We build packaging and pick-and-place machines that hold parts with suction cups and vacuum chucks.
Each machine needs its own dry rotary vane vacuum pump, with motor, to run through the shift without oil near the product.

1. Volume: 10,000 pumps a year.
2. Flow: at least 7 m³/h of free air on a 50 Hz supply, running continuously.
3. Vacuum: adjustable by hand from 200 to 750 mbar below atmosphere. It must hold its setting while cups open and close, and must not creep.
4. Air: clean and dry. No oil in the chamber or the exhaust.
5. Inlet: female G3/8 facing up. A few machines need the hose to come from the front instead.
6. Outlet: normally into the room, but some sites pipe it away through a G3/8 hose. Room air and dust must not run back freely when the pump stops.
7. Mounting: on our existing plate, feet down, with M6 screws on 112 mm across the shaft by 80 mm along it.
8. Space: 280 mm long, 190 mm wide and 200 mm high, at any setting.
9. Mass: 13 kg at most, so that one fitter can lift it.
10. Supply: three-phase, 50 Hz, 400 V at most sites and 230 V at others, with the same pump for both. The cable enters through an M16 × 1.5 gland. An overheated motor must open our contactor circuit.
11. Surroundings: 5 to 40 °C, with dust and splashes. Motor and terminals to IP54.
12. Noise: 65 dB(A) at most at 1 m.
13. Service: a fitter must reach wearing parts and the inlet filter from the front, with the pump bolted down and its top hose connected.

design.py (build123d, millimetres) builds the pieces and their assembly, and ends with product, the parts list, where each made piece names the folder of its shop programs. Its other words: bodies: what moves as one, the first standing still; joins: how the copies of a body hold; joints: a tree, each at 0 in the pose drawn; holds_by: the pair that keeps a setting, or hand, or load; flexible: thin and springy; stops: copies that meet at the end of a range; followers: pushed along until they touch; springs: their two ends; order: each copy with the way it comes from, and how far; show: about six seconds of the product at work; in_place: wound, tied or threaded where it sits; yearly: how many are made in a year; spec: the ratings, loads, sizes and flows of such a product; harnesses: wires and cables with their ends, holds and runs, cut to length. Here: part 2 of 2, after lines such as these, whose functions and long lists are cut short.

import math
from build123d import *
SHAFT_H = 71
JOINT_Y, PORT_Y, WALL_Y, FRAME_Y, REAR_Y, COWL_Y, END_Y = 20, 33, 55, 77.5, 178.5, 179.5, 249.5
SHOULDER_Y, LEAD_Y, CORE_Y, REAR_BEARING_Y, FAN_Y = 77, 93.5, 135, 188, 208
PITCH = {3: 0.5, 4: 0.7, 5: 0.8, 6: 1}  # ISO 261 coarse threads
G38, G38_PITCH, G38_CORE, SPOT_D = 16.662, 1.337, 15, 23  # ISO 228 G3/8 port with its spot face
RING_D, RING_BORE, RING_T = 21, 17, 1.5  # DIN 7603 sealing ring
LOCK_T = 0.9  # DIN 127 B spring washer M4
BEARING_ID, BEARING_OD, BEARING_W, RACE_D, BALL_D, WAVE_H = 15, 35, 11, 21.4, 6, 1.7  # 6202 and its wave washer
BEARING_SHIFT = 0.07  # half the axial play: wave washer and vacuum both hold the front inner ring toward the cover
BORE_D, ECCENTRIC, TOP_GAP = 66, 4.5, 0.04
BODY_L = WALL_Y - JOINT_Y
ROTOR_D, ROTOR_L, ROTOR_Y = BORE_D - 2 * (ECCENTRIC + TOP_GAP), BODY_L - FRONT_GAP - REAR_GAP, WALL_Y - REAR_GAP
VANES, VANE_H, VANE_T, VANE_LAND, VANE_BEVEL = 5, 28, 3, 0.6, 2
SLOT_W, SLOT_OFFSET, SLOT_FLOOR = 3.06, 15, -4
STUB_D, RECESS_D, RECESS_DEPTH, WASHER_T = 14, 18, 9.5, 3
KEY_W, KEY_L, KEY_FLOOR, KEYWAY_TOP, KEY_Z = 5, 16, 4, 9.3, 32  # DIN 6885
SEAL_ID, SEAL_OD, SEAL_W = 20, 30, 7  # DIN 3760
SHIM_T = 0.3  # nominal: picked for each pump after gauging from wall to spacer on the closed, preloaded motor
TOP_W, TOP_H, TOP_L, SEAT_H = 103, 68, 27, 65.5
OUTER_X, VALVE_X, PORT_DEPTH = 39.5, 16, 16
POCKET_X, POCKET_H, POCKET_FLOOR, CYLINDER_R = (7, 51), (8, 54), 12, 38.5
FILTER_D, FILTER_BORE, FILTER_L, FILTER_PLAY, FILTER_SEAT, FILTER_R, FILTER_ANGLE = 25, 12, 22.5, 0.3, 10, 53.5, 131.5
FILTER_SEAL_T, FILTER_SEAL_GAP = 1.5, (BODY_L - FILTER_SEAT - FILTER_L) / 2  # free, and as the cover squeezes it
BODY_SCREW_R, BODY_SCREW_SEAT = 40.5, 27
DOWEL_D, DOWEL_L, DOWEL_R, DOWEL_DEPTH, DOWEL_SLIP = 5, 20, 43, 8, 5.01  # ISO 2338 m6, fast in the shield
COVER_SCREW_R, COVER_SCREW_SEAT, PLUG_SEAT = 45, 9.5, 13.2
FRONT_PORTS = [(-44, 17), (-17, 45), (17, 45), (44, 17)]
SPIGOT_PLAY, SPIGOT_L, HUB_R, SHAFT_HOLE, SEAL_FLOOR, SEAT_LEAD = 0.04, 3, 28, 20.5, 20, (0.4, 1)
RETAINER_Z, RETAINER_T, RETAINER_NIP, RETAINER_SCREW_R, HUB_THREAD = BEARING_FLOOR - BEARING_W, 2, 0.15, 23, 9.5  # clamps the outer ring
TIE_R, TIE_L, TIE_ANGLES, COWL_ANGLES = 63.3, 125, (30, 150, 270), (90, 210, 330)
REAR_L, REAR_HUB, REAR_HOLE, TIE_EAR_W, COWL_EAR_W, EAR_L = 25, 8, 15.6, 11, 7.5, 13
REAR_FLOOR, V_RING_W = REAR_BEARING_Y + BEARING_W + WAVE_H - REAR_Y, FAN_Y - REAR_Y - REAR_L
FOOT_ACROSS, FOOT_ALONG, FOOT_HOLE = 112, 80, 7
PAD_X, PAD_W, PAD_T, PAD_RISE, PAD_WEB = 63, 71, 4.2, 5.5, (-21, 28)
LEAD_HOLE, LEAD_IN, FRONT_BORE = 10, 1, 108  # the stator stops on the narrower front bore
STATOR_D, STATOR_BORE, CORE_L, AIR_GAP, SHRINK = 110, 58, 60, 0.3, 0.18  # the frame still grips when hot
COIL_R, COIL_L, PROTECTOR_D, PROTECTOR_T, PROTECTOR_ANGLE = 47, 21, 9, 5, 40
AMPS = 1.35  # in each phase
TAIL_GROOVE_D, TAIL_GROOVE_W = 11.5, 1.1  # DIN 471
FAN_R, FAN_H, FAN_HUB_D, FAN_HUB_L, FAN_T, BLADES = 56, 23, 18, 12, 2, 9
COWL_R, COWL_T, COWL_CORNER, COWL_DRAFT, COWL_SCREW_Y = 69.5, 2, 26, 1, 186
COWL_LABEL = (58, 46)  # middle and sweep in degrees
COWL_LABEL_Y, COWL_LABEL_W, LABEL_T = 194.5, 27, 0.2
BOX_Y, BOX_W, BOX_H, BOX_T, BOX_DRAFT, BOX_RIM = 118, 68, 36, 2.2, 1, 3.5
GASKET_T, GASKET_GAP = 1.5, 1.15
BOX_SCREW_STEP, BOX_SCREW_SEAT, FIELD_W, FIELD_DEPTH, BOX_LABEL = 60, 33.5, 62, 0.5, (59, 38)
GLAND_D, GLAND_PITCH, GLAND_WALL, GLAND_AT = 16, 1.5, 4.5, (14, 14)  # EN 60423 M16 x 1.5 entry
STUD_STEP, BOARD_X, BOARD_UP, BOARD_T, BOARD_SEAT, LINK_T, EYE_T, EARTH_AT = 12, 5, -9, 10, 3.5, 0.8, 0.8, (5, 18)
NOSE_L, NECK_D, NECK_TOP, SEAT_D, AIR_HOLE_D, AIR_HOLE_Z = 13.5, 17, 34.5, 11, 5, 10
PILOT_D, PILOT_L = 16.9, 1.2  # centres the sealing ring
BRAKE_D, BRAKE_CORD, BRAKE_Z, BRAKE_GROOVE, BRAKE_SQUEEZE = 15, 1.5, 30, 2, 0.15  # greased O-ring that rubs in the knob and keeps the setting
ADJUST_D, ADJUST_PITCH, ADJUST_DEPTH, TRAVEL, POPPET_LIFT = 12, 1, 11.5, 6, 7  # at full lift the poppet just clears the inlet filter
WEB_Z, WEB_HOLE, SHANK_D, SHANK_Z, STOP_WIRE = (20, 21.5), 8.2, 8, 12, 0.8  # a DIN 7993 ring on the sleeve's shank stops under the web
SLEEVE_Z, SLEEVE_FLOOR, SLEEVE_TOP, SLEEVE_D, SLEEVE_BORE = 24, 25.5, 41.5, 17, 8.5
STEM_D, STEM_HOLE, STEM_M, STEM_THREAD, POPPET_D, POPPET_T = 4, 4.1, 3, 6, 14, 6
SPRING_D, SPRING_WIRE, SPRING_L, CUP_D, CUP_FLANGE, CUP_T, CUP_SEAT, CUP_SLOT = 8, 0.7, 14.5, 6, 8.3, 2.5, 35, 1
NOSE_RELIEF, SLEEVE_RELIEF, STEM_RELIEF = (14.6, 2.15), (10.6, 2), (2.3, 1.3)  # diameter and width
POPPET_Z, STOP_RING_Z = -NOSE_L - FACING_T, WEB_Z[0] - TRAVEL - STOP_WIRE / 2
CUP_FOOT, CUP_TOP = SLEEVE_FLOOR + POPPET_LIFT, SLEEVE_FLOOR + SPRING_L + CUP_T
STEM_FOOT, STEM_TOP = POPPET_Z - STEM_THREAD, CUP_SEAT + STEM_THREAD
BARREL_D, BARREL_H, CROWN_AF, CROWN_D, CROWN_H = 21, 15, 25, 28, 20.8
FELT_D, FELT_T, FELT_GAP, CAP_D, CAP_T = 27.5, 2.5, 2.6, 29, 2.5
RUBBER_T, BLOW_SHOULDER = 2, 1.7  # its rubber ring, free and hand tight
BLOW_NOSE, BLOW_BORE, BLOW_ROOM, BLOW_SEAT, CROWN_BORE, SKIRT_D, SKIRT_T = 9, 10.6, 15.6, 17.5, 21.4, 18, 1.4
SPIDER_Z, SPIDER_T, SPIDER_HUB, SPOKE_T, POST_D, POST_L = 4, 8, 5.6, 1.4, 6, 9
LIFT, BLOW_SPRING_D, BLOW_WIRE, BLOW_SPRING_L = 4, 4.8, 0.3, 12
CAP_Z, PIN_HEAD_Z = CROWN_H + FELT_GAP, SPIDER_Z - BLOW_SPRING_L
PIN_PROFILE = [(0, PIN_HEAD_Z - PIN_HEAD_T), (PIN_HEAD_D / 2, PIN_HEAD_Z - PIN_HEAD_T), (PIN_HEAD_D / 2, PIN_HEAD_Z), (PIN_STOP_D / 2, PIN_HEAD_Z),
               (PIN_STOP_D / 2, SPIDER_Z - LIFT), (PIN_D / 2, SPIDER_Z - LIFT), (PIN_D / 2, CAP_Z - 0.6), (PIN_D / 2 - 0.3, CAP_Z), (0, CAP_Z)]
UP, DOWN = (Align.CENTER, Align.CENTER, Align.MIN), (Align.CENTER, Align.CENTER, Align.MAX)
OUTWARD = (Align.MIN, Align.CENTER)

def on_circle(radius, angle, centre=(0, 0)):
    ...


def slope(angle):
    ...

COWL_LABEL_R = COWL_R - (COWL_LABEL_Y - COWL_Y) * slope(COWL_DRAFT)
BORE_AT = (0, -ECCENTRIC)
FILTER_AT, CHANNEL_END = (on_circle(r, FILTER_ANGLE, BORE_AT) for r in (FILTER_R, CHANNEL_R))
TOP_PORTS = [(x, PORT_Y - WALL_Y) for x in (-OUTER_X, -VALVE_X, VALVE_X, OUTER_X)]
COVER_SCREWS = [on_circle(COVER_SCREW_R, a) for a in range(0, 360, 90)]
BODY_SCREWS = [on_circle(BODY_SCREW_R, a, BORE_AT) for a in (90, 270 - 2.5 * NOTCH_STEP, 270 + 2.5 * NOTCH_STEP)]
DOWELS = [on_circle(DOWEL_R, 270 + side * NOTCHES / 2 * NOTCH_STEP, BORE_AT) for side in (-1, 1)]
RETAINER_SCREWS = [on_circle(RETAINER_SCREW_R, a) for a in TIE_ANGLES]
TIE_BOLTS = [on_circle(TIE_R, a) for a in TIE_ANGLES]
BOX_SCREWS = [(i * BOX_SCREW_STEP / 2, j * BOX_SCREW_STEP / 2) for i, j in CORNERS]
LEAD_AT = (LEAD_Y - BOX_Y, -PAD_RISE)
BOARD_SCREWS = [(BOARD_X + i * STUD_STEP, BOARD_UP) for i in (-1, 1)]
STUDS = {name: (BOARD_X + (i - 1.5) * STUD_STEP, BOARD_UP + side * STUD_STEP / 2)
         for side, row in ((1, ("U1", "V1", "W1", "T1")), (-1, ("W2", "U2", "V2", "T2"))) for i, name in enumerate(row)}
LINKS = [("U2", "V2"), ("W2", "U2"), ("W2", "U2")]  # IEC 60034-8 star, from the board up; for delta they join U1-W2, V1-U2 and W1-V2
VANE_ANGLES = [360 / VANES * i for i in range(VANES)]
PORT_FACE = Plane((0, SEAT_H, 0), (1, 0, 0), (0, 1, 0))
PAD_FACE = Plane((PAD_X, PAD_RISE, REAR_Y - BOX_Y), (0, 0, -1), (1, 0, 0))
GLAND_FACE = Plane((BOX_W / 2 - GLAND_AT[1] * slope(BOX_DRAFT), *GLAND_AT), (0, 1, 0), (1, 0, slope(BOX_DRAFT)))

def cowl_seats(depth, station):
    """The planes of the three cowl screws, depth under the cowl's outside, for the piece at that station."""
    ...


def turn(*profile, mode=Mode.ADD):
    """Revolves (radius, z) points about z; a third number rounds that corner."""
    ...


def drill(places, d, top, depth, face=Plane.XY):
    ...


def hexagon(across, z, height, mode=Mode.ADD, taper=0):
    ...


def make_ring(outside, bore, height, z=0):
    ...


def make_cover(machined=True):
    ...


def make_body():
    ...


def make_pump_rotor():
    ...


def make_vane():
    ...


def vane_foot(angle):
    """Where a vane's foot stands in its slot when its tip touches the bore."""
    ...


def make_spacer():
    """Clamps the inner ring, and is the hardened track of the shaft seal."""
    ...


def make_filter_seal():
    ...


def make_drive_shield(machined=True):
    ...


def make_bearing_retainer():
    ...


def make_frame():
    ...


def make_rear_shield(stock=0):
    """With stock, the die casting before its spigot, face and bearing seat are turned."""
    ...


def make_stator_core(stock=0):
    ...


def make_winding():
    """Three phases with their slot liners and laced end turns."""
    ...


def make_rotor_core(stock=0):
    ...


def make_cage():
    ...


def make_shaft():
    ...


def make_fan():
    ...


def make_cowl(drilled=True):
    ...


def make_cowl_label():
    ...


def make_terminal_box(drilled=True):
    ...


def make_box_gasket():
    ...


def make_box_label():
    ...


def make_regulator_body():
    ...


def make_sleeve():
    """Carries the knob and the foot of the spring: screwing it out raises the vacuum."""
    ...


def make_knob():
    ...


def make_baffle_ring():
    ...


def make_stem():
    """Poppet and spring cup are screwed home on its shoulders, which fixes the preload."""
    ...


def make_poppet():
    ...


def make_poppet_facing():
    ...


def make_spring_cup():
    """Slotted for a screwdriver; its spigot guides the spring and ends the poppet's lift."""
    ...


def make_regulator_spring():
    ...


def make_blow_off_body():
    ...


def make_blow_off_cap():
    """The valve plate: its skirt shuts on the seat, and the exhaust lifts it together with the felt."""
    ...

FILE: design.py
def make_blow_off_pin():
    """Knurled into the cap; the spring bears on its head, and its shoulder ends the lift."""
    with BuildPart() as pin:
        turn(*PIN_PROFILE)
    return pin.part


def make_blow_off_spring():
    return make_ring(BLOW_SPRING_D, BLOW_SPRING_D - 2 * BLOW_WIRE, BLOW_SPRING_L)


def make_felt_ring():
    return make_ring(FELT_D, SKIRT_D, FELT_T)


# Bought parts
def make_socket_screw(d, length):
    head, key = {4: (7, 3), 5: (8.5, 4), 6: (10, 5)}[d]  # ISO 4762
    with BuildPart() as screw:
        turn((0, -length), (d / 2 - 0.5, -length), (d / 2, 0.5 - length), (d / 2, 0), (head / 2, 0), (head / 2, d, 0.5), (0, d))
        hexagon(key, d, -0.55 * d, Mode.SUBTRACT)
    return screw.part


def make_pan_screw(d, length):
    head, high = {3: (5.6, 2.4), 4: (8, 3.1)}[d]  # ISO 14583
    with BuildPart() as screw:
        turn((0, -length), (d / 2 - 0.4, -length), (d / 2, 0.4 - length), (d / 2, 0), (head / 2, 0), (head / 2, high, high / 2), (0, high))
        with BuildSketch(Plane.XY.offset(high)):
            Circle(d / 2)
            with PolarLocations(0.53 * d, 6):
                Circle(0.18 * d, mode=Mode.SUBTRACT)
        extrude(amount=-high / 2, mode=Mode.SUBTRACT)
    return screw.part


def make_nut():
    with BuildPart() as nut:  # ISO 4032 M4
        hexagon(7, 0, 3.2)
        Hole(2)
    return nut.part


def make_lock_washer():
    with BuildPart() as washer:  # DIN 127 B M4, pressed flat
        add(make_ring(7.6, 4.6, LOCK_T))
        Box(4, 0.3, LOCK_T, align=(Align.MIN, Align.CENTER, Align.MIN), mode=Mode.SUBTRACT)
    return washer.part


def make_plug():
    with BuildPart() as plug:  # DIN 908 G3/8
        turn((0, -12), (G38 / 2 - 0.9, -12), (G38 / 2, -11.1), (G38 / 2, 0), (11, 0), (11, 3, 0.6), (0, 3))
        hexagon(8, 3, -7.5, Mode.SUBTRACT)
        turn((0, 3), (4.9, 3), (0, -0.5), mode=Mode.SUBTRACT)
    return plug.part


def make_bearing():
    """Inner ring, and outer ring with its seals and its row of balls"""
    track = (BEARING_ID + BEARING_OD) / 4
    with BuildPart() as inner:
        add(make_ring(RACE_D, BEARING_ID, BEARING_W))
        with Locations((0, 0, BEARING_W / 2)):
            Torus(track + 0.11, BALL_D / 2 + 0.12, mode=Mode.SUBTRACT)
    with BuildPart() as outer:
        add(make_ring(BEARING_OD, RACE_D + 0.2, BEARING_W))
        with Locations((0, 0, BEARING_W / 2)):
            Torus(track, BALL_D / 2)
    return inner.part, outer.part


def make_shaft_seal():
    """Its lip points to +z, the side of the higher pressure."""
    inside, outside = SEAL_ID / 2, SEAL_OD / 2 + 0.05  # with its press allowance
    with BuildPart() as seal:
        turn((inside + 1, 0), (outside - 0.4, 0), (outside, 1), (outside, SEAL_W), (outside - 1.5, SEAL_W), (outside - 1.5, 2.5), (inside + 1.5, 2.5),
             (inside + 0.8, 5.5), (inside, 5.5), (inside, 4))
    return seal.part


def make_v_ring():
    """Grips the shaft; its lip runs on the face at z = V_RING_W."""
    r = BEARING_ID / 2
    with BuildPart() as ring:
        turn((r, 0), (r + 2.5, 0), (r + 3, 2.5), (r + 1, 2.5), (r + 3.2, V_RING_W - 0.4), (r + 3, V_RING_W), (r + 2.6, V_RING_W), (r, 3))
    return ring.part


def make_stop_ring():
    with BuildPart() as ring:  # DIN 7993 A
        Torus(SHANK_D / 2, STOP_WIRE / 2)
        Box(SHANK_D, 2, 2 * STOP_WIRE, align=(Align.MIN, Align.CENTER, Align.CENTER), mode=Mode.SUBTRACT)
    return ring.part


def make_dowel():
    with BuildPart() as dowel:
        Cylinder(DOWEL_D / 2, DOWEL_L, align=UP)
        chamfer(dowel.edges().filter_by(GeomType.CIRCLE), 0.5)
    return dowel.part


def make_key():
    with BuildPart() as key:
        with BuildSketch():
            SlotOverall(KEY_L, KEY_W)
        extrude(amount=KEY_W)
        chamfer(key.edges().filter_by(Plane.XY), 0.3)
    return key.part


def make_circlip(groove, width, thickness, eye):
    eye_r = groove / 2 + eye + 0.1
    eyes = [(math.sqrt(eye_r**2 - (2 * eye) ** 2), side * 2 * eye) for side in (-1, 1)]
    with BuildPart() as clip:  # DIN 471
        with BuildSketch():
            Circle(groove / 2 + width)
            Circle(groove / 2, mode=Mode.SUBTRACT)
            Rectangle(groove, 3 * eye, align=OUTWARD, mode=Mode.SUBTRACT)
            with Locations(*eyes):
                Circle(eye)
                Circle(eye / 2, mode=Mode.SUBTRACT)
        extrude(amount=thickness)
    return clip.part


def make_wave_washer(outside=34.6, bore=29, sheet=0.4):
    wave = (WAVE_H - sheet) / 2
    rims = [Edge.make_spline([(*on_circle(d / 2, a), wave + on_circle(wave, 3 * a)[0]) for a in range(0, 360, 10)], periodic=True) for d in (bore, outside)]
    with BuildPart() as washer:
        extrude(Face.make_surface_from_curves(*rims), sheet, dir=(0, 0, 1))
    return washer.part


def make_terminal_board():
    with BuildPart() as board:
        with BuildSketch(), Locations((BOARD_X, BOARD_UP)):
            RectangleRounded(4 * STUD_STEP - 2, 2 * STUD_STEP - 2, 2)
        extrude(amount=BOARD_T)
        with Locations(*STUDS.values()):
            Cylinder(2, 2 * BOARD_T, align=UP)
        drill(BOARD_SCREWS, 6.2, BOARD_T, BOARD_T - BOARD_SEAT)
        drill(BOARD_SCREWS, 3.4, BOARD_T, BOARD_T)
    return board.part


def make_star_link():
    with BuildPart() as link:
        with BuildSketch():
            SlotCenterToCenter(STUD_STEP, 8)
            with GridLocations(STUD_STEP, 0, 2, 1):
                Circle(2.15, mode=Mode.SUBTRACT)
        extrude(amount=LINK_T)
    return link.part


def make_grommet():
    bore, outside = LEAD_HOLE / 2 - 1, LEAD_HOLE / 2 + 0.1
    with BuildPart() as grommet:
        turn((bore, -9), (outside, -9), (outside, 0), (outside + 1, 0), (outside + 1, 1), (bore, 1))
    return grommet.part


def make_gland():
    with BuildPart() as gland:
        turn((0, -8), (GLAND_D / 2, -8), (GLAND_D / 2, 5.5), (10.6, 5.5), (10.6, 19, 4), (7.6, 25), (0, 25))
        hexagon(19, 0, 3.5)
        Hole(5)
    return gland.part


# Places in the product
def station(y, x=0, up=0):
    """The frame of a piece on the shaft line."""
    return Pos(x, y, SHAFT_H + up) * Rot(90, 0, 0)


def point(place, *local):
    return list((place * Pos(*local)).position)


def in_chamber(angle):
    return point(station(WALL_Y), *on_circle(BORE_D / 2 - 1.5, angle, BORE_AT), BODY_L / 2)


def stack_height(stud):
    return BOARD_T + EYE_T + LINK_T * sum(stud in link for link in LINKS)


def eye_height(stud):
    """Where the lowest link doesn't reach, the ring terminal goes under the others, so that all lie flat."""
    return stack_height(stud) - EYE_T if stud in LINKS[0] else BOARD_T


PORT_Z = SHAFT_H + SEAT_H
REGULATOR, BLOW_OFF = Pos(-VALVE_X, PORT_Y, PORT_Z + RING_T), Pos(VALVE_X, PORT_Y, PORT_Z)
PAD = station(REAR_Y) * PAD_FACE.location
BOX = PAD * Pos(0, 0, GASKET_GAP)
PLUGS = [station(JOINT_Y - PLUG_SEAT, *p) * Rot(0, 0, 30) for p in FRONT_PORTS] + [Pos(OUTER_X, PORT_Y, PORT_Z)]
PROTECTOR = station(CORE_Y - CORE_L / 2 - COIL_L, *on_circle(39.3, PROTECTOR_ANGLE))
ON_COWL = station(COWL_LABEL_Y) * Rot(0, 0, COWL_LABEL[0]) * Pos(COWL_LABEL_R, 0) * Rot(0, COWL_DRAFT, 0) * Pos(-COWL_LABEL_R, 0) * Rot(0, 0, -COWL_LABEL[1] / 2)
RETAINER, FILTER = station(FRAME_Y - RETAINER_Z + RETAINER_T), station(WALL_Y - FILTER_SEAT - FILTER_SEAL_GAP, *FILTER_AT)
WASHER_Y = ROTOR_Y - ROTOR_L + RECESS_DEPTH

if __name__ == "__main__":
    vane, plug, nut, sealing_ring = make_vane(), make_plug(), make_nut(), make_ring(RING_D, RING_BORE, RING_T)
    (inner_ring, outer_ring), lock_washer = make_bearing(), make_lock_washer()
    cover_screw, body_screw, tie_bolt = make_socket_screw(5, 20), make_socket_screw(5, 35), make_socket_screw(4, TIE_L)
    short_screw, box_screw, board_screw = make_pan_screw(4, 8), make_pan_screw(4, 40), make_pan_screw(3, 8)
    assembly = Compound(children=[
        station(REAR_Y) * make_frame(),  # Frame-1
        station(CORE_Y) * make_stator_core(),  # Stator core-1
        station(CORE_Y) * make_winding(),  # Winding-1
        PROTECTOR * Cylinder(PROTECTOR_D / 2, PROTECTOR_T, align=UP),  # Thermal protector-1
        station(FRAME_Y) * make_drive_shield(),  # Drive shield-1
        station(REAR_Y) * make_rear_shield(),  # Rear shield-1
        *[station(REAR_Y + EAR_L, *p) * Rot(180, 0, 0) * tie_bolt for p in TIE_BOLTS],  # Tie bolt
        station(SHOULDER_Y) * make_shaft(),  # Shaft-1
        station(CORE_Y) * make_rotor_core(),  # Rotor core-1
        station(CORE_Y) * make_cage(),  # Cage-1
        station(SHOULDER_Y) * inner_ring,  # Front bearing inner ring-1
        station(SHOULDER_Y + BEARING_SHIFT) * outer_ring,  # Front bearing outer ring-1
        station(REAR_BEARING_Y + BEARING_W) * inner_ring,  # Rear bearing inner ring-1
        station(REAR_BEARING_Y + BEARING_W) * outer_ring,  # Rear bearing outer ring-1
        RETAINER * make_bearing_retainer(),  # Bearing retainer-1
        *[RETAINER * Pos(*p) * Rot(180, 0, 0) * make_socket_screw(4, 10) for p in RETAINER_SCREWS],  # Retainer screw
        station(FRAME_Y - SEAL_FLOOR) * Rot(180, 0, 0) * make_shaft_seal(),  # Shaft seal-1
        station(FAN_Y) * make_v_ring(),  # V-ring-1
        station(REAR_Y + REAR_FLOOR) * make_wave_washer(),  # Wave washer-1
        station(FAN_Y) * make_fan(),  # Fan-1
        station(FAN_Y + FAN_HUB_L + 1) * make_circlip(TAIL_GROOVE_D, 1.8, 1, 1.7),  # Fan circlip-1
        station(COWL_Y) * make_cowl(),  # Cowl-1
        *[station(COWL_Y) * seat.location * short_screw for seat in cowl_seats(-0.05, COWL_Y)],  # Cowl screw
        ON_COWL * make_cowl_label(),  # Cowl label-1
        PAD * Pos(*LEAD_AT) * make_grommet(),  # Lead grommet-1
        PAD * make_terminal_board(),  # Terminal board-1
        *[PAD * Pos(*p, BOARD_SEAT) * board_screw for p in BOARD_SCREWS],  # Board screw
        *[PAD * Pos(*STUDS[name], BOARD_T) * Pos(STUD_STEP / 2, 0, i * LINK_T) * make_star_link() for i, (name, _) in enumerate(LINKS)],  # Star link
        *[PAD * Pos(*p, stack_height(name)) * lock_washer for name, p in STUDS.items()],  # Lock washer
        *[PAD * Pos(*p, stack_height(name) + LOCK_T) * nut for name, p in STUDS.items()],  # Terminal nut
        PAD * Pos(*EARTH_AT) * make_ring(9, 4.3, 0.8),  # Earth washer-1
        PAD * Pos(*EARTH_AT, 0.8) * lock_washer,  # Lock washer-9
        PAD * Pos(*EARTH_AT, 0.8 + LOCK_T) * short_screw,  # Earth screw-1
        PAD * make_box_gasket(),  # Box gasket-1
        BOX * make_terminal_box(),  # Terminal box-1
        *[BOX * Pos(*p, BOX_SCREW_SEAT) * box_screw for p in BOX_SCREWS],  # Box screw
        BOX * GLAND_FACE.location * make_gland(),  # Cable gland-1
        BOX * Pos(0, 0, BOX_H - FIELD_DEPTH) * make_box_label(),  # Box label-1
        station(SHOULDER_Y - BEARING_W) * make_spacer(),  # Spacer-1
        station(ROTOR_Y + SHIM_T) * make_ring(SEAL_ID, STUB_D + 0.1, SHIM_T),  # Rotor shim-1
        station(SHOULDER_Y - KEY_Z, KEY_FLOOR) * Rot(0, 90, 0) * make_key(),  # Key-1
        station(ROTOR_Y) * make_pump_rotor(),  # Pump rotor-1
        station(WASHER_Y) * make_ring(17, 6.4, WASHER_T),  # Rotor washer-1
        station(WASHER_Y - WASHER_T) * make_socket_screw(6, 12),  # Rotor screw-1
        *[station(ROTOR_Y) * Rot(0, 0, a) * Pos(vane_foot(a), -SLOT_OFFSET) * vane for a in VANE_ANGLES],  # Vane
        station(WALL_Y) * make_body(),  # Body-1
        *[station(WALL_Y - BODY_SCREW_SEAT, *p) * body_screw for p in BODY_SCREWS],  # Body screw
        *[station(WALL_Y + DOWEL_DEPTH, *p) * make_dowel() for p in DOWELS],  # Dowel
        FILTER * make_ring(FILTER_D, FILTER_BORE, FILTER_L),  # Inlet filter-1
        *[FILTER * Pos(0, 0, z) * make_filter_seal() for z in (-FILTER_SEAL_T, FILTER_L)],  # Filter seal
        station(JOINT_Y) * make_cover(),  # Cover-1
        *[station(JOINT_Y - COVER_SCREW_SEAT, *p) * cover_screw for p in COVER_SCREWS],  # Cover screw
        *[place * sealing_ring for place in (*PLUGS, REGULATOR * Pos(0, 0, -RING_T))],  # Sealing ring
        *[place * Pos(0, 0, RING_T) * plug for place in PLUGS],  # Port plug
        REGULATOR * Rot(0, 0, 35) * make_regulator_body(),  # Regulator body-1
        REGULATOR * make_baffle_ring(),  # Baffle ring-1
        REGULATOR * Pos(0, 0, BRAKE_Z + BRAKE_GROOVE / 2) * Torus((BRAKE_D + BRAKE_CORD) / 2, BRAKE_CORD / 2),  # Friction ring-1
        REGULATOR * make_sleeve(),  # Sleeve-1
        REGULATOR * Pos(0, 0, STOP_RING_Z) * make_stop_ring(),  # Stop ring-1
        REGULATOR * make_knob(),  # Knob-1
        REGULATOR * make_stem(),  # Stem-1
        REGULATOR * Pos(0, 0, POPPET_Z - POPPET_T) * make_poppet(),  # Poppet-1
        REGULATOR * Pos(0, 0, POPPET_Z) * make_poppet_facing(),  # Poppet facing-1
        REGULATOR * Pos(0, 0, SLEEVE_FLOOR) * make_regulator_spring(),  # Regulator spring-1
        REGULATOR * make_spring_cup(),  # Spring cup-1
        BLOW_OFF * Rot(0, 0, -2) * make_blow_off_body(),  # Blow-off body-1
        BLOW_OFF * make_ring(RING_D, RING_BORE, RUBBER_T),  # Rubber ring-1
        BLOW_OFF * make_blow_off_pin(),  # Blow-off pin-1
        BLOW_OFF * Pos(0, 0, PIN_HEAD_Z) * make_blow_off_spring(),  # Blow-off spring-1
        BLOW_OFF * Pos(0, 0, CAP_Z - FELT_T) * make_felt_ring(),  # Felt ring-1
        BLOW_OFF * make_blow_off_cap(),  # Blow-off cap-1
    ])


def copies(name, count):
    return [f"{name}-{i + 1}" for i in range(count)]


def put(way, travel, *names):
    return {"put": list(names), "from": way, "travel": travel}


def thread(male, d, pitch, z0, z1, at=(0, 0)):
    return {"male": male, "d": d, "pitch": pitch, "from": [*at, z0], "to": [*at, z1]}


def harness(name, source, route, side, wires):
    """Leads that rise through the hole in the pad and fan out round the board to ring terminals."""
    # They are drawn through the hole before the shields go on, and crimped afterwards
    hole = LEAD_Y - BOX_Y + side, -PAD_RISE
    ends, runs = {"source": {"by": "lead", "pitch": 1.3, **source}}, [["source", *route, "fork"]]
    for stud, _, length in wires:
        x, y = STUDS[stud]
        way = math.copysign(1, y - BOARD_UP)
        ends[stud] = {"on": "Terminal board-1", "by": "ring M4", "at": point(PAD, x, y, eye_height(stud)), "out": [0, -0.6, 0.8 * way], "row": RIGHT}
        if stud in LINKS[0]:
            ends[stud]["after"] = "Star link-3"
        runs.append(["fork", length, point(PAD, hole[0], y + 9 * way, 6), *[point(PAD, x - 20, y + 13 * way, 6)] * (x > BOARD_X), stud])
    return {"name": name, "after": "Earth screw-1", "ends": ends, "holds": {"fork": {"at": point(PAD, *hole, 1), "along": RIGHT}}, "runs": runs,
            "wires": [[stud, f"source.{i + 1}", f"{stud}.1", f"AWG22 PTFE {colour}", AMPS] for i, (stud, colour, _) in enumerate(wires)]}


GREY, BLACK = "#92938f paint", "#23252b plastic"  # the grey goes on after assembly, so that joints and screw seats stay bare
FRONT, REAR, RIGHT, ABOVE, BELOW = [0, -1, 0], [0, 1, 0], [1, 0, 0], [0, 0, 1], [0, 0, -1]
MADE = {
    "Cover": ("cast iron", GREY), "Body": ("cast iron", GREY), "Drive shield": ("cast iron", GREY),
    "Pump rotor": ("cast iron", "cast iron"), "Vane": ("graphite", "graphite"), "Spacer": ("steel C45", "bright steel"),
    "Frame": ("aluminium 6063-T6", GREY), "Rear shield": ("aluminium A380", GREY), "Shaft": ("steel C45", "bright steel"),
    "Stator core": ("electrical steel M400-50A", "steel"), "Rotor core": ("electrical steel M400-50A", "steel"), "Winding": ("copper winding", "copper"),
    "Cage": ("aluminium A380", "aluminium"),  # bars and rings are sized for this alloy; 99.7 aluminium is usual
    "Bearing retainer": ("galvanised steel DX51D", "zinc steel"), "Filter seal": ("felt", "white felt"),
    "Fan": ("PA6", BLACK), "Cowl": ("PA6-GF30", GREY), "Terminal box": ("aluminium A380", GREY), "Box gasket": ("rubber NBR", "#85867f rubber"),
    "Cowl label": ("polyester film", "#d5dadc plastic"), "Box label": ("polyester film", "#d5dadc plastic"),
    "Regulator body": ("brass C360", "brass"), "Sleeve": ("brass C360", "brass"), "Stem": ("brass C360", "brass"), "Poppet": ("brass C360", "brass"),
    "Spring cup": ("brass C360", "brass"), "Poppet facing": ("rubber NBR", "black rubber"), "Regulator spring": ("stainless steel 304", "stainless steel"),
    "Knob": ("PA6", BLACK), "Baffle ring": ("PA6", BLACK),
    "Blow-off body": ("PA6-GF30", BLACK), "Blow-off cap": ("PA6-GF30", BLACK), "Blow-off pin": ("stainless steel 304", "stainless steel"),
    "Blow-off spring": ("stainless steel 304", "stainless steel"), "Felt ring": ("felt", "#cdb995 felt"),
}
THREADS = {
    "Body": [{"male": False, "d": G38, "pitch": G38_PITCH, "from": point(PORT_FACE.location, *p, 0), "to": point(PORT_FACE.location, *p, POCKET_H[1] - SEAT_H)} for p in TOP_PORTS],
    "Regulator body": [thread(True, G38, G38_PITCH, -PILOT_L - NOSE_RELIEF[1], -NOSE_L), thread(False, ADJUST_D, ADJUST_PITCH, NECK_TOP, NECK_TOP - ADJUST_DEPTH)],
    "Sleeve": [thread(True, ADJUST_D, ADJUST_PITCH, NECK_TOP - SLEEVE_RELIEF[1], SLEEVE_Z)],
    "Stem": [thread(True, STEM_M, PITCH[STEM_M], POPPET_Z - STEM_RELIEF[1], STEM_FOOT), thread(True, STEM_M, PITCH[STEM_M], CUP_SEAT + STEM_RELIEF[1], STEM_TOP)],
    "Poppet": [thread(False, STEM_M, PITCH[STEM_M], POPPET_T, 0)],
    "Spring cup": [thread(False, STEM_M, PITCH[STEM_M], CUP_TOP, CUP_SEAT)],
    "Blow-off body": [thread(True, G38, G38_PITCH, BLOW_SHOULDER, -BLOW_NOSE)],
}
PAN_SCREW = {length: {"bought": f"hexalobular pan head screw ISO 14583 M4 x {length}", "material": "bolt steel 23MnB4", "finish": GREY,
                      "threads": [thread(True, 4, PITCH[4], 0, -length)]} for length in (8, 40)}

product = {
    "name": "Dry rotary vane vacuum pump",
    "yearly": 10000,
    "pieces": {
        **{name: {"folder": name.lower().replace(" ", "_").replace("-", "_"), "material": material, "finish": finish, "threads": THREADS.get(name, [])}
           for name, (material, finish) in MADE.items()},
        "Cover screw": {"bought": "ISO4762 M5x20", "finish": GREY}, "Body screw": {"bought": "ISO4762 M5x35"}, "Rotor screw": {"bought": "ISO4762 M6x12 with locking patch"},
        "Tie bolt": {"bought": f"motor through bolt M4 x {TIE_L}, hexagon socket 3", "material": "bolt steel 23MnB4", "finish": GREY,
                     "threads": [thread(True, 4, PITCH[4], 20 - TIE_L, -TIE_L)]},
        "Cowl screw": {**PAN_SCREW[8], "bought": PAN_SCREW[8]["bought"] + " with locking patch"},
        "Earth screw": {**PAN_SCREW[8], "finish": "zinc steel"}, "Box screw": PAN_SCREW[40],
        "Lock washer": {"bought": "spring lock washer M4, DIN 127 B, 4.1 x 7.6 x 0.9", "material": "spring steel", "finish": "zinc steel"},
        "Board screw": {"bought": "ISO7045 M3x8"}, "Retainer screw": {"bought": "ISO4762 M4x10 with locking patch"}, "Terminal nut": {"bought": "ISO4032 M4", "finish": "brass"},
        "Earth washer": {"bought": "ISO7089 M4"}, "Cable gland": {"bought": "GLAND M16", "finish": "light grey plastic"},
        **{f"{end} bearing {ring} ring": {"bought": "deep groove ball bearing 6202-2RS C3 sealed, 15 x 35 x 11", "material": "bearing steel 100Cr6", "finish": "bright steel"}
           for end in ("Front", "Rear") for ring in ("inner", "outer")},
        "Shaft seal": {"bought": f"rotary shaft seal {SEAL_ID} x {SEAL_OD} x {SEAL_W}, PTFE lip for dry running and vacuum", "material": "PTFE", "finish": "dark grey plastic", "grams": 8},
        "V-ring": {"bought": "V-ring seal V-14A, NBR, for shafts 13.5 to 15.5", "material": "rubber NBR", "finish": "black rubber"},
        "Rotor shim": {"bought": f"precision shim ring 14 x 20 x {SHIM_T}, steel, picked from 0.1 to 0.5 in steps of 0.01", "material": "spring steel", "finish": "bright steel"},
        "Dowel": {"bought": f"ISO2338 {DOWEL_D}x{DOWEL_L}"},
        "Stop ring": {"bought": "round wire snap ring DIN 7993 A8, on a shaft 8, wire 0.8", "material": "spring steel", "finish": "bright steel", "flexible": True},
        "Rubber ring": {"bought": "flat rubber sealing ring 17 x 21 x 2, FKM, for G 3/8", "material": "rubber FKM", "finish": "black rubber"},
        "Friction ring": {"bought": f"ORING {BRAKE_D}x{BRAKE_CORD}"},
        "Lead grommet": {"bought": "flanged sleeve grommet 10 x 8 x 9", "material": "silicone", "finish": "black rubber"},
        "Rotor washer": {"bought": "heavy washer DIN 7349 M6, 17 x 3", "material": "mild steel S235", "finish": "zinc steel"},
        "Key": {"bought": "parallel key DIN6885 A 5 x 5 x 16, steel C45", "material": "steel C45", "finish": "bright steel"},
        "Fan circlip": {"bought": "circlip DIN 471 12 x 1", "material": "spring steel", "finish": "blackened steel", "flexible": True},
        "Wave washer": {"bought": "wave spring washer for bearing 6202, 34.6 x 29 x 0.4, 60 N", "material": "spring steel", "finish": "bright steel", "flexible": True},
        "Port plug": {"bought": "screw plug DIN908 G3/8, steel, hexagon socket 8", "material": "mild steel S235", "finish": GREY,
                      "threads": [thread(True, G38, G38_PITCH, -2, -12)]},
        "Sealing ring": {"bought": "flat sealing ring DIN 7603 17 x 21 x 1.5, aluminium, for G 3/8", "material": "aluminium 1050-H14", "finish": "aluminium"},
        "Inlet filter": {"bought": f"pleated paper filter cartridge {FILTER_D} x {FILTER_BORE} x {FILTER_L} with end caps", "material": "card", "finish": "white paper", "grams": 4},
        "Thermal protector": {"bought": "bimetal winding protector 150 C, 250 V 2.5 A, with leads", "material": "PBT-GF30", "finish": "white plastic", "grams": 2},
        "Terminal board": {"bought": "motor terminal board, 8 brass studs M4, 500 V", "material": "bakelite", "finish": "#d9cdb0 plastic", "grams": 30,
                           "threads": [thread(True, 4, PITCH[4], BOARD_T, 2 * BOARD_T, p) for p in STUDS.values()]},
        "Star link": {"bought": f"star and delta link for M4 studs {STUD_STEP} apart, brass", "material": "brass C260", "finish": "brass"},
    },

    "bodies": {
        "frame": ["Frame-1"],
        "rotor": ["Shaft-1", "Rotor core-1", "Cage-1", "Front bearing inner ring-1", "Rear bearing inner ring-1", "Fan-1", "Fan circlip-1",
                  "V-ring-1", "Spacer-1", "Rotor shim-1", "Key-1", "Pump rotor-1", "Rotor washer-1", "Rotor screw-1"],
        **{name.lower(): [name] for name in copies("Vane", VANES)},
        "knob": ["Sleeve-1", "Knob-1", "Stop ring-1"],
        "poppet": ["Stem-1", "Poppet-1", "Poppet facing-1", "Spring cup-1"],
        "cap": ["Blow-off cap-1", "Blow-off pin-1", "Felt ring-1"],
    },
    "joins": [
        ["Stator core-1", "Frame-1", "press"], ["Shaft-1", "Rotor core-1", "press"],  # shrunk on hot
        ["Winding-1", "Stator core-1", "glue"], ["Thermal protector-1", "Winding-1", "glue"],  # wedged, laced and varnished
        ["Cage-1", "Rotor core-1", "overmould"],  # die cast into the core
        ["Shaft-1", "Fan-1", "press"], ["Shaft-1", "Front bearing inner ring-1", "press"], ["Shaft-1", "Rear bearing inner ring-1", "press"],
        ["Sleeve-1", "Knob-1", "press"], ["Regulator body-1", "Baffle ring-1", "snap"], ["Poppet facing-1", "Poppet-1", "glue"],
        ["Stem-1", "Poppet-1", "glue"], ["Stem-1", "Spring cup-1", "glue"],  # screwed, with thread locker
        ["Shaft seal-1", "Drive shield-1", "press"], ["Shaft-1", "V-ring-1", "press"], *[[name, "Drive shield-1", "press"] for name in copies("Dowel", 2)],
        ["Blow-off pin-1", "Blow-off cap-1", "press"], ["Felt ring-1", "Blow-off cap-1", "glue"], *[[name, "Inlet filter-1", "glue"] for name in copies("Filter seal", 2)],
        ["Lead grommet-1", "Frame-1", "press"], ["Cowl label-1", "Cowl-1", "glue"], ["Box label-1", "Terminal box-1", "glue"],
    ],
    "joints": [
        {"name": "shaft", "type": "hinge", "on": "frame", "moves": "rotor", "at": [0, SHOULDER_Y, SHAFT_H], "axis": FRONT},
        *[{"name": name, "type": "slide", "on": "rotor", "moves": name, "at": point(station(ROTOR_Y) * Rot(0, 0, a), vane_foot(a), -SLOT_OFFSET, ROTOR_L / 2),
           "axis": point(Rot(90, 0, a), 1, 0, 0), "range": [SLOT_FLOOR - vane_foot(a), max(map(vane_foot, range(360))) - vane_foot(a)], "holds_by": "load"}
          for name, a in zip(copies("vane", VANES), VANE_ANGLES)],
        {"name": "knob", "type": "screw", "on": "frame", "moves": "knob", "at": point(REGULATOR, 0, 0, NECK_TOP), "axis": ABOVE,
         "pitch": ADJUST_PITCH, "range": [0, 360 * TRAVEL / ADJUST_PITCH], "holds_by": ["Friction ring-1", "Knob-1"]},
        # The poppet's lift shrinks as the knob is screwed out; 1 mm is left at the knob's upper stop, so the knob can't clamp it shut.
        {"name": "poppet", "type": "slide", "on": "frame", "moves": "poppet", "at": point(REGULATOR, 0, 0, SLEEVE_Z), "axis": BELOW, "range": [0, POPPET_LIFT]},
        {"name": "blow-off", "type": "slide", "on": "frame", "moves": "cap", "at": point(BLOW_OFF, 0, 0, SPIDER_Z + SPIDER_T / 2), "axis": ABOVE, "range": [0, LIFT]},
    ],
    # Centrifugal force, not a spring or their weight, holds the vanes on the bore
    "followers": [{"joint": name.lower(), "between": [name, "Body-1"], "toward": 1} for name in copies("Vane", VANES)],
    "stops": [
        {"joint": "knob", "at": 0, "between": ["Sleeve-1", "Regulator body-1"]},
        {"joint": "knob", "at": 360 * TRAVEL / ADJUST_PITCH, "between": ["Stop ring-1", "Regulator body-1"]},
        {"joint": "poppet", "at": 0, "between": ["Poppet facing-1", "Regulator body-1"]},
        {"joint": "poppet", "at": POPPET_LIFT, "between": ["Spring cup-1", "Sleeve-1"]},
        {"joint": "blow-off", "at": 0, "between": ["Blow-off cap-1", "Blow-off body-1"]},
        {"joint": "blow-off", "at": LIFT, "between": ["Blow-off pin-1", "Blow-off body-1"]},
    ],
    "springs": [
        {"copy": "Regulator spring-1", "from": ["knob", point(REGULATOR, 0, 0, SLEEVE_FLOOR)], "to": ["poppet", point(REGULATOR, 0, 0, SLEEVE_FLOOR + SPRING_L)]},
        {"copy": "Blow-off spring-1", "from": ["cap", point(BLOW_OFF, 0, 0, PIN_HEAD_Z)], "to": ["frame", point(BLOW_OFF, 0, 0, SPIDER_Z)]},
    ],
    # The installer brings the fused supply through the gland to U1, V1, W1 and the earth screw; T1 and T2 lie in the contactor's 230 V coil circuit.
    "harnesses": [
        harness("Winding leads", {"on": "Winding-1", "at": [COIL_R, LEAD_Y + 1.5, SHAFT_H], "out": RIGHT, "row": ABOVE}, [18], 1.5,
                [("U1", "brown", 28), ("V1", "black", 40), ("W1", "grey", 53), ("W2", "grey", 29), ("U2", "brown", 40), ("V2", "black", 53)]),
        harness("Protector leads", {"on": "Thermal protector-1", "at": point(PROTECTOR, PROTECTOR_D / 2, 0, PROTECTOR_T / 2), "out": RIGHT, "row": ABOVE},
                [50, [COIL_R + 2, LEAD_Y - 6, SHAFT_H + 12]], -2.5, [("T1", "white", 72), ("T2", "white", 72)]),
    ],
    "order": [
        {"put": ["Frame-1"]},
        {"group": "stator", "steps": [{"put": ["Stator core-1"]}, {"put": ["Winding-1"], "in_place": "wound"}, put(FRONT, 10, "Thermal protector-1")]},
        put(REAR, 120, "@stator"),
        {"group": "drive end", "steps": [
            {"put": ["Drive shield-1"]}, put(REAR, 30, "Shaft seal-1"), put(REAR, 30, "Front bearing outer ring-1", "Front bearing inner ring-1"),
            put(REAR, 20, "Bearing retainer-1"), put(REAR, 20, *copies("Retainer screw", 3)),
            {"group": "cage rotor", "steps": [{"put": ["Rotor core-1"]}, put(FRONT, 70, "Cage-1"), put(FRONT, 150, "Shaft-1")]},  # the cage is cast in place
            put(REAR, 60, "@cage rotor")]},
        put(FRONT, 170, "@drive end"),
        put(REAR, 50, "Rear bearing outer ring-1", "Rear bearing inner ring-1"), put(REAR, 40, "Wave washer-1"), put(REAR, 60, "Rear shield-1"),
        put(REAR, 130, *copies("Tie bolt", 3)), put(REAR, 30, "V-ring-1"), put(REAR, 30, "Fan-1"), put(REAR, 10, "Fan circlip-1"), put(REAR, 60, "Cowl-1"),
        *[put(point(Rot(90, 0, a), 1, 0, 0), 12, name) for name, a in zip(copies("Cowl screw", 3), COWL_ANGLES)],
        put(RIGHT, 15, "Lead grommet-1"), put(RIGHT, 20, "Terminal board-1"), put(RIGHT, 30, *copies("Board screw", 2)), put(RIGHT, 15, "Star link-1"),
        put(RIGHT, 25, "Earth washer-1"), put(RIGHT, 25, "Lock washer-9"), put(RIGHT, 30, "Earth screw-1"), put(RIGHT, 15, "Star link-2"), put(RIGHT, 15, "Star link-3"),
        put(RIGHT, 15, *copies("Lock washer", len(STUDS))), put(RIGHT, 15, *copies("Terminal nut", len(STUDS))),
        put(RIGHT, 30, "Box gasket-1"), put(RIGHT, 30, "Terminal box-1"), put(RIGHT, 45, *copies("Box screw", 4)),
        put([slope(BOX_DRAFT), 1, 0], 10, "Cable gland-1"),
        put(FRONT, 40, "Spacer-1"), put(FRONT, 30, "Rotor shim-1"), put(RIGHT, 10, "Key-1"), put(FRONT, 30, "Pump rotor-1"), put(FRONT, 15, "Rotor washer-1"), put(FRONT, 25, "Rotor screw-1"),
        put(FRONT, 40, "Body-1"), put(FRONT, 50, *copies("Body screw", 3)), put(FRONT, 50, *copies("Dowel", 2)), put(FRONT, 40, *copies("Vane", VANES)),
        {"group": "filter", "steps": [{"put": ["Inlet filter-1"]}, put(REAR, 5, "Filter seal-1"), put(FRONT, 5, "Filter seal-2")]}, put(FRONT, 30, "@filter"),
        put(FRONT, 10, "Cover-1"), put(FRONT, 35, *copies("Cover screw", 4)),
        put(FRONT, 10, *copies("Sealing ring", 4)), put(FRONT, 20, *copies("Port plug", 4)), put(ABOVE, 10, "Sealing ring-5", "Sealing ring-6", "Rubber ring-1"), put(ABOVE, 20, "Port plug-5"),
        {"group": "regulator", "steps": [
            {"put": ["Regulator body-1"]}, put(ABOVE, 35, "Baffle ring-1"), put(ABOVE, 10, "Friction ring-1"), put(ABOVE, 25, "Sleeve-1"), put(BELOW, 30, "Stop ring-1"),
            {"group": "poppet", "steps": [{"put": ["Poppet-1"]}, put(ABOVE, 5, "Poppet facing-1"), put(ABOVE, 8, "Stem-1")]},
            put(BELOW, 60, "@poppet"), put(ABOVE, 25, "Regulator spring-1"), put(ABOVE, 20, "Spring cup-1"), put(ABOVE, 40, "Knob-1")]},
        put(ABOVE, 25, "@regulator"),
        {"group": "blow-off valve", "steps": [
            {"put": ["Blow-off cap-1"]}, put(BELOW, 15, "Felt ring-1"), put(BELOW, 20, "Blow-off body-1"),
            put(BELOW, 20, "Blow-off spring-1"), put(BELOW, 40, "Blow-off pin-1")]},
        put(ABOVE, 15, "@blow-off valve"),
        put(RIGHT, 5, "Box label-1"), put([1, 0, 1], 5, "Cowl label-1"),
    ],
    "show": [
        {"move": {"shaft": 360, "blow-off": LIFT, "poppet": 2}, "seconds": 1.5, "steady": True},
        {"move": {"shaft": 1440, "knob": 1080, "poppet": 0.5, "blow-off": 2}, "seconds": 3.5, "steady": True},
        {"move": {"shaft": 1800, "poppet": 0, "blow-off": 0}, "seconds": 1},
    ],
    "spec": {
        "size": [170, 250, 183.5], "rpm": 2800, "volts": 400, "watts": 370, "ip": 54, "mbar": 150, "range_c": [5, 40],  # IP54 is the motor's rating
        "mates": [*[["Body-1", "G3/8", [x, PORT_Y, PORT_Z], ABOVE] for x in (-OUTER_X, OUTER_X)],
                  *[["Cover-1", "G3/8", point(place, 0, 0, 0), FRONT] for place in PLUGS[:4]], ["Frame-1", f"holes {FOOT_ACROSS}x{FOOT_ALONG}"]],
        "vacuum": ["Body-1", "Cover-1", "Drive shield-1", "Regulator body-1"], "meets": ["dry air"],
        "loads": [{"joint": "shaft", "newton_metres": 1.3}],
        "flows": [
            {"of": "air", "in": [-OUTER_X, PORT_Y, PORT_Z - 3], "out": in_chamber(200), "bore": 5},
            {"of": "air", "in": in_chamber(20), "out": point(BLOW_OFF, CAP_D / 2, 0, CROWN_H + 1), "open": {"blow-off": LIFT}, "shut": {"blow-off": 0}},
            {"of": "air", "in": point(REGULATOR, 0, STEM_D, 0), "out": [-VALVE_X, PORT_Y, SHAFT_H + 38], "open": {"poppet": 2}, "shut": {"poppet": 0}},
        ],
    },
}
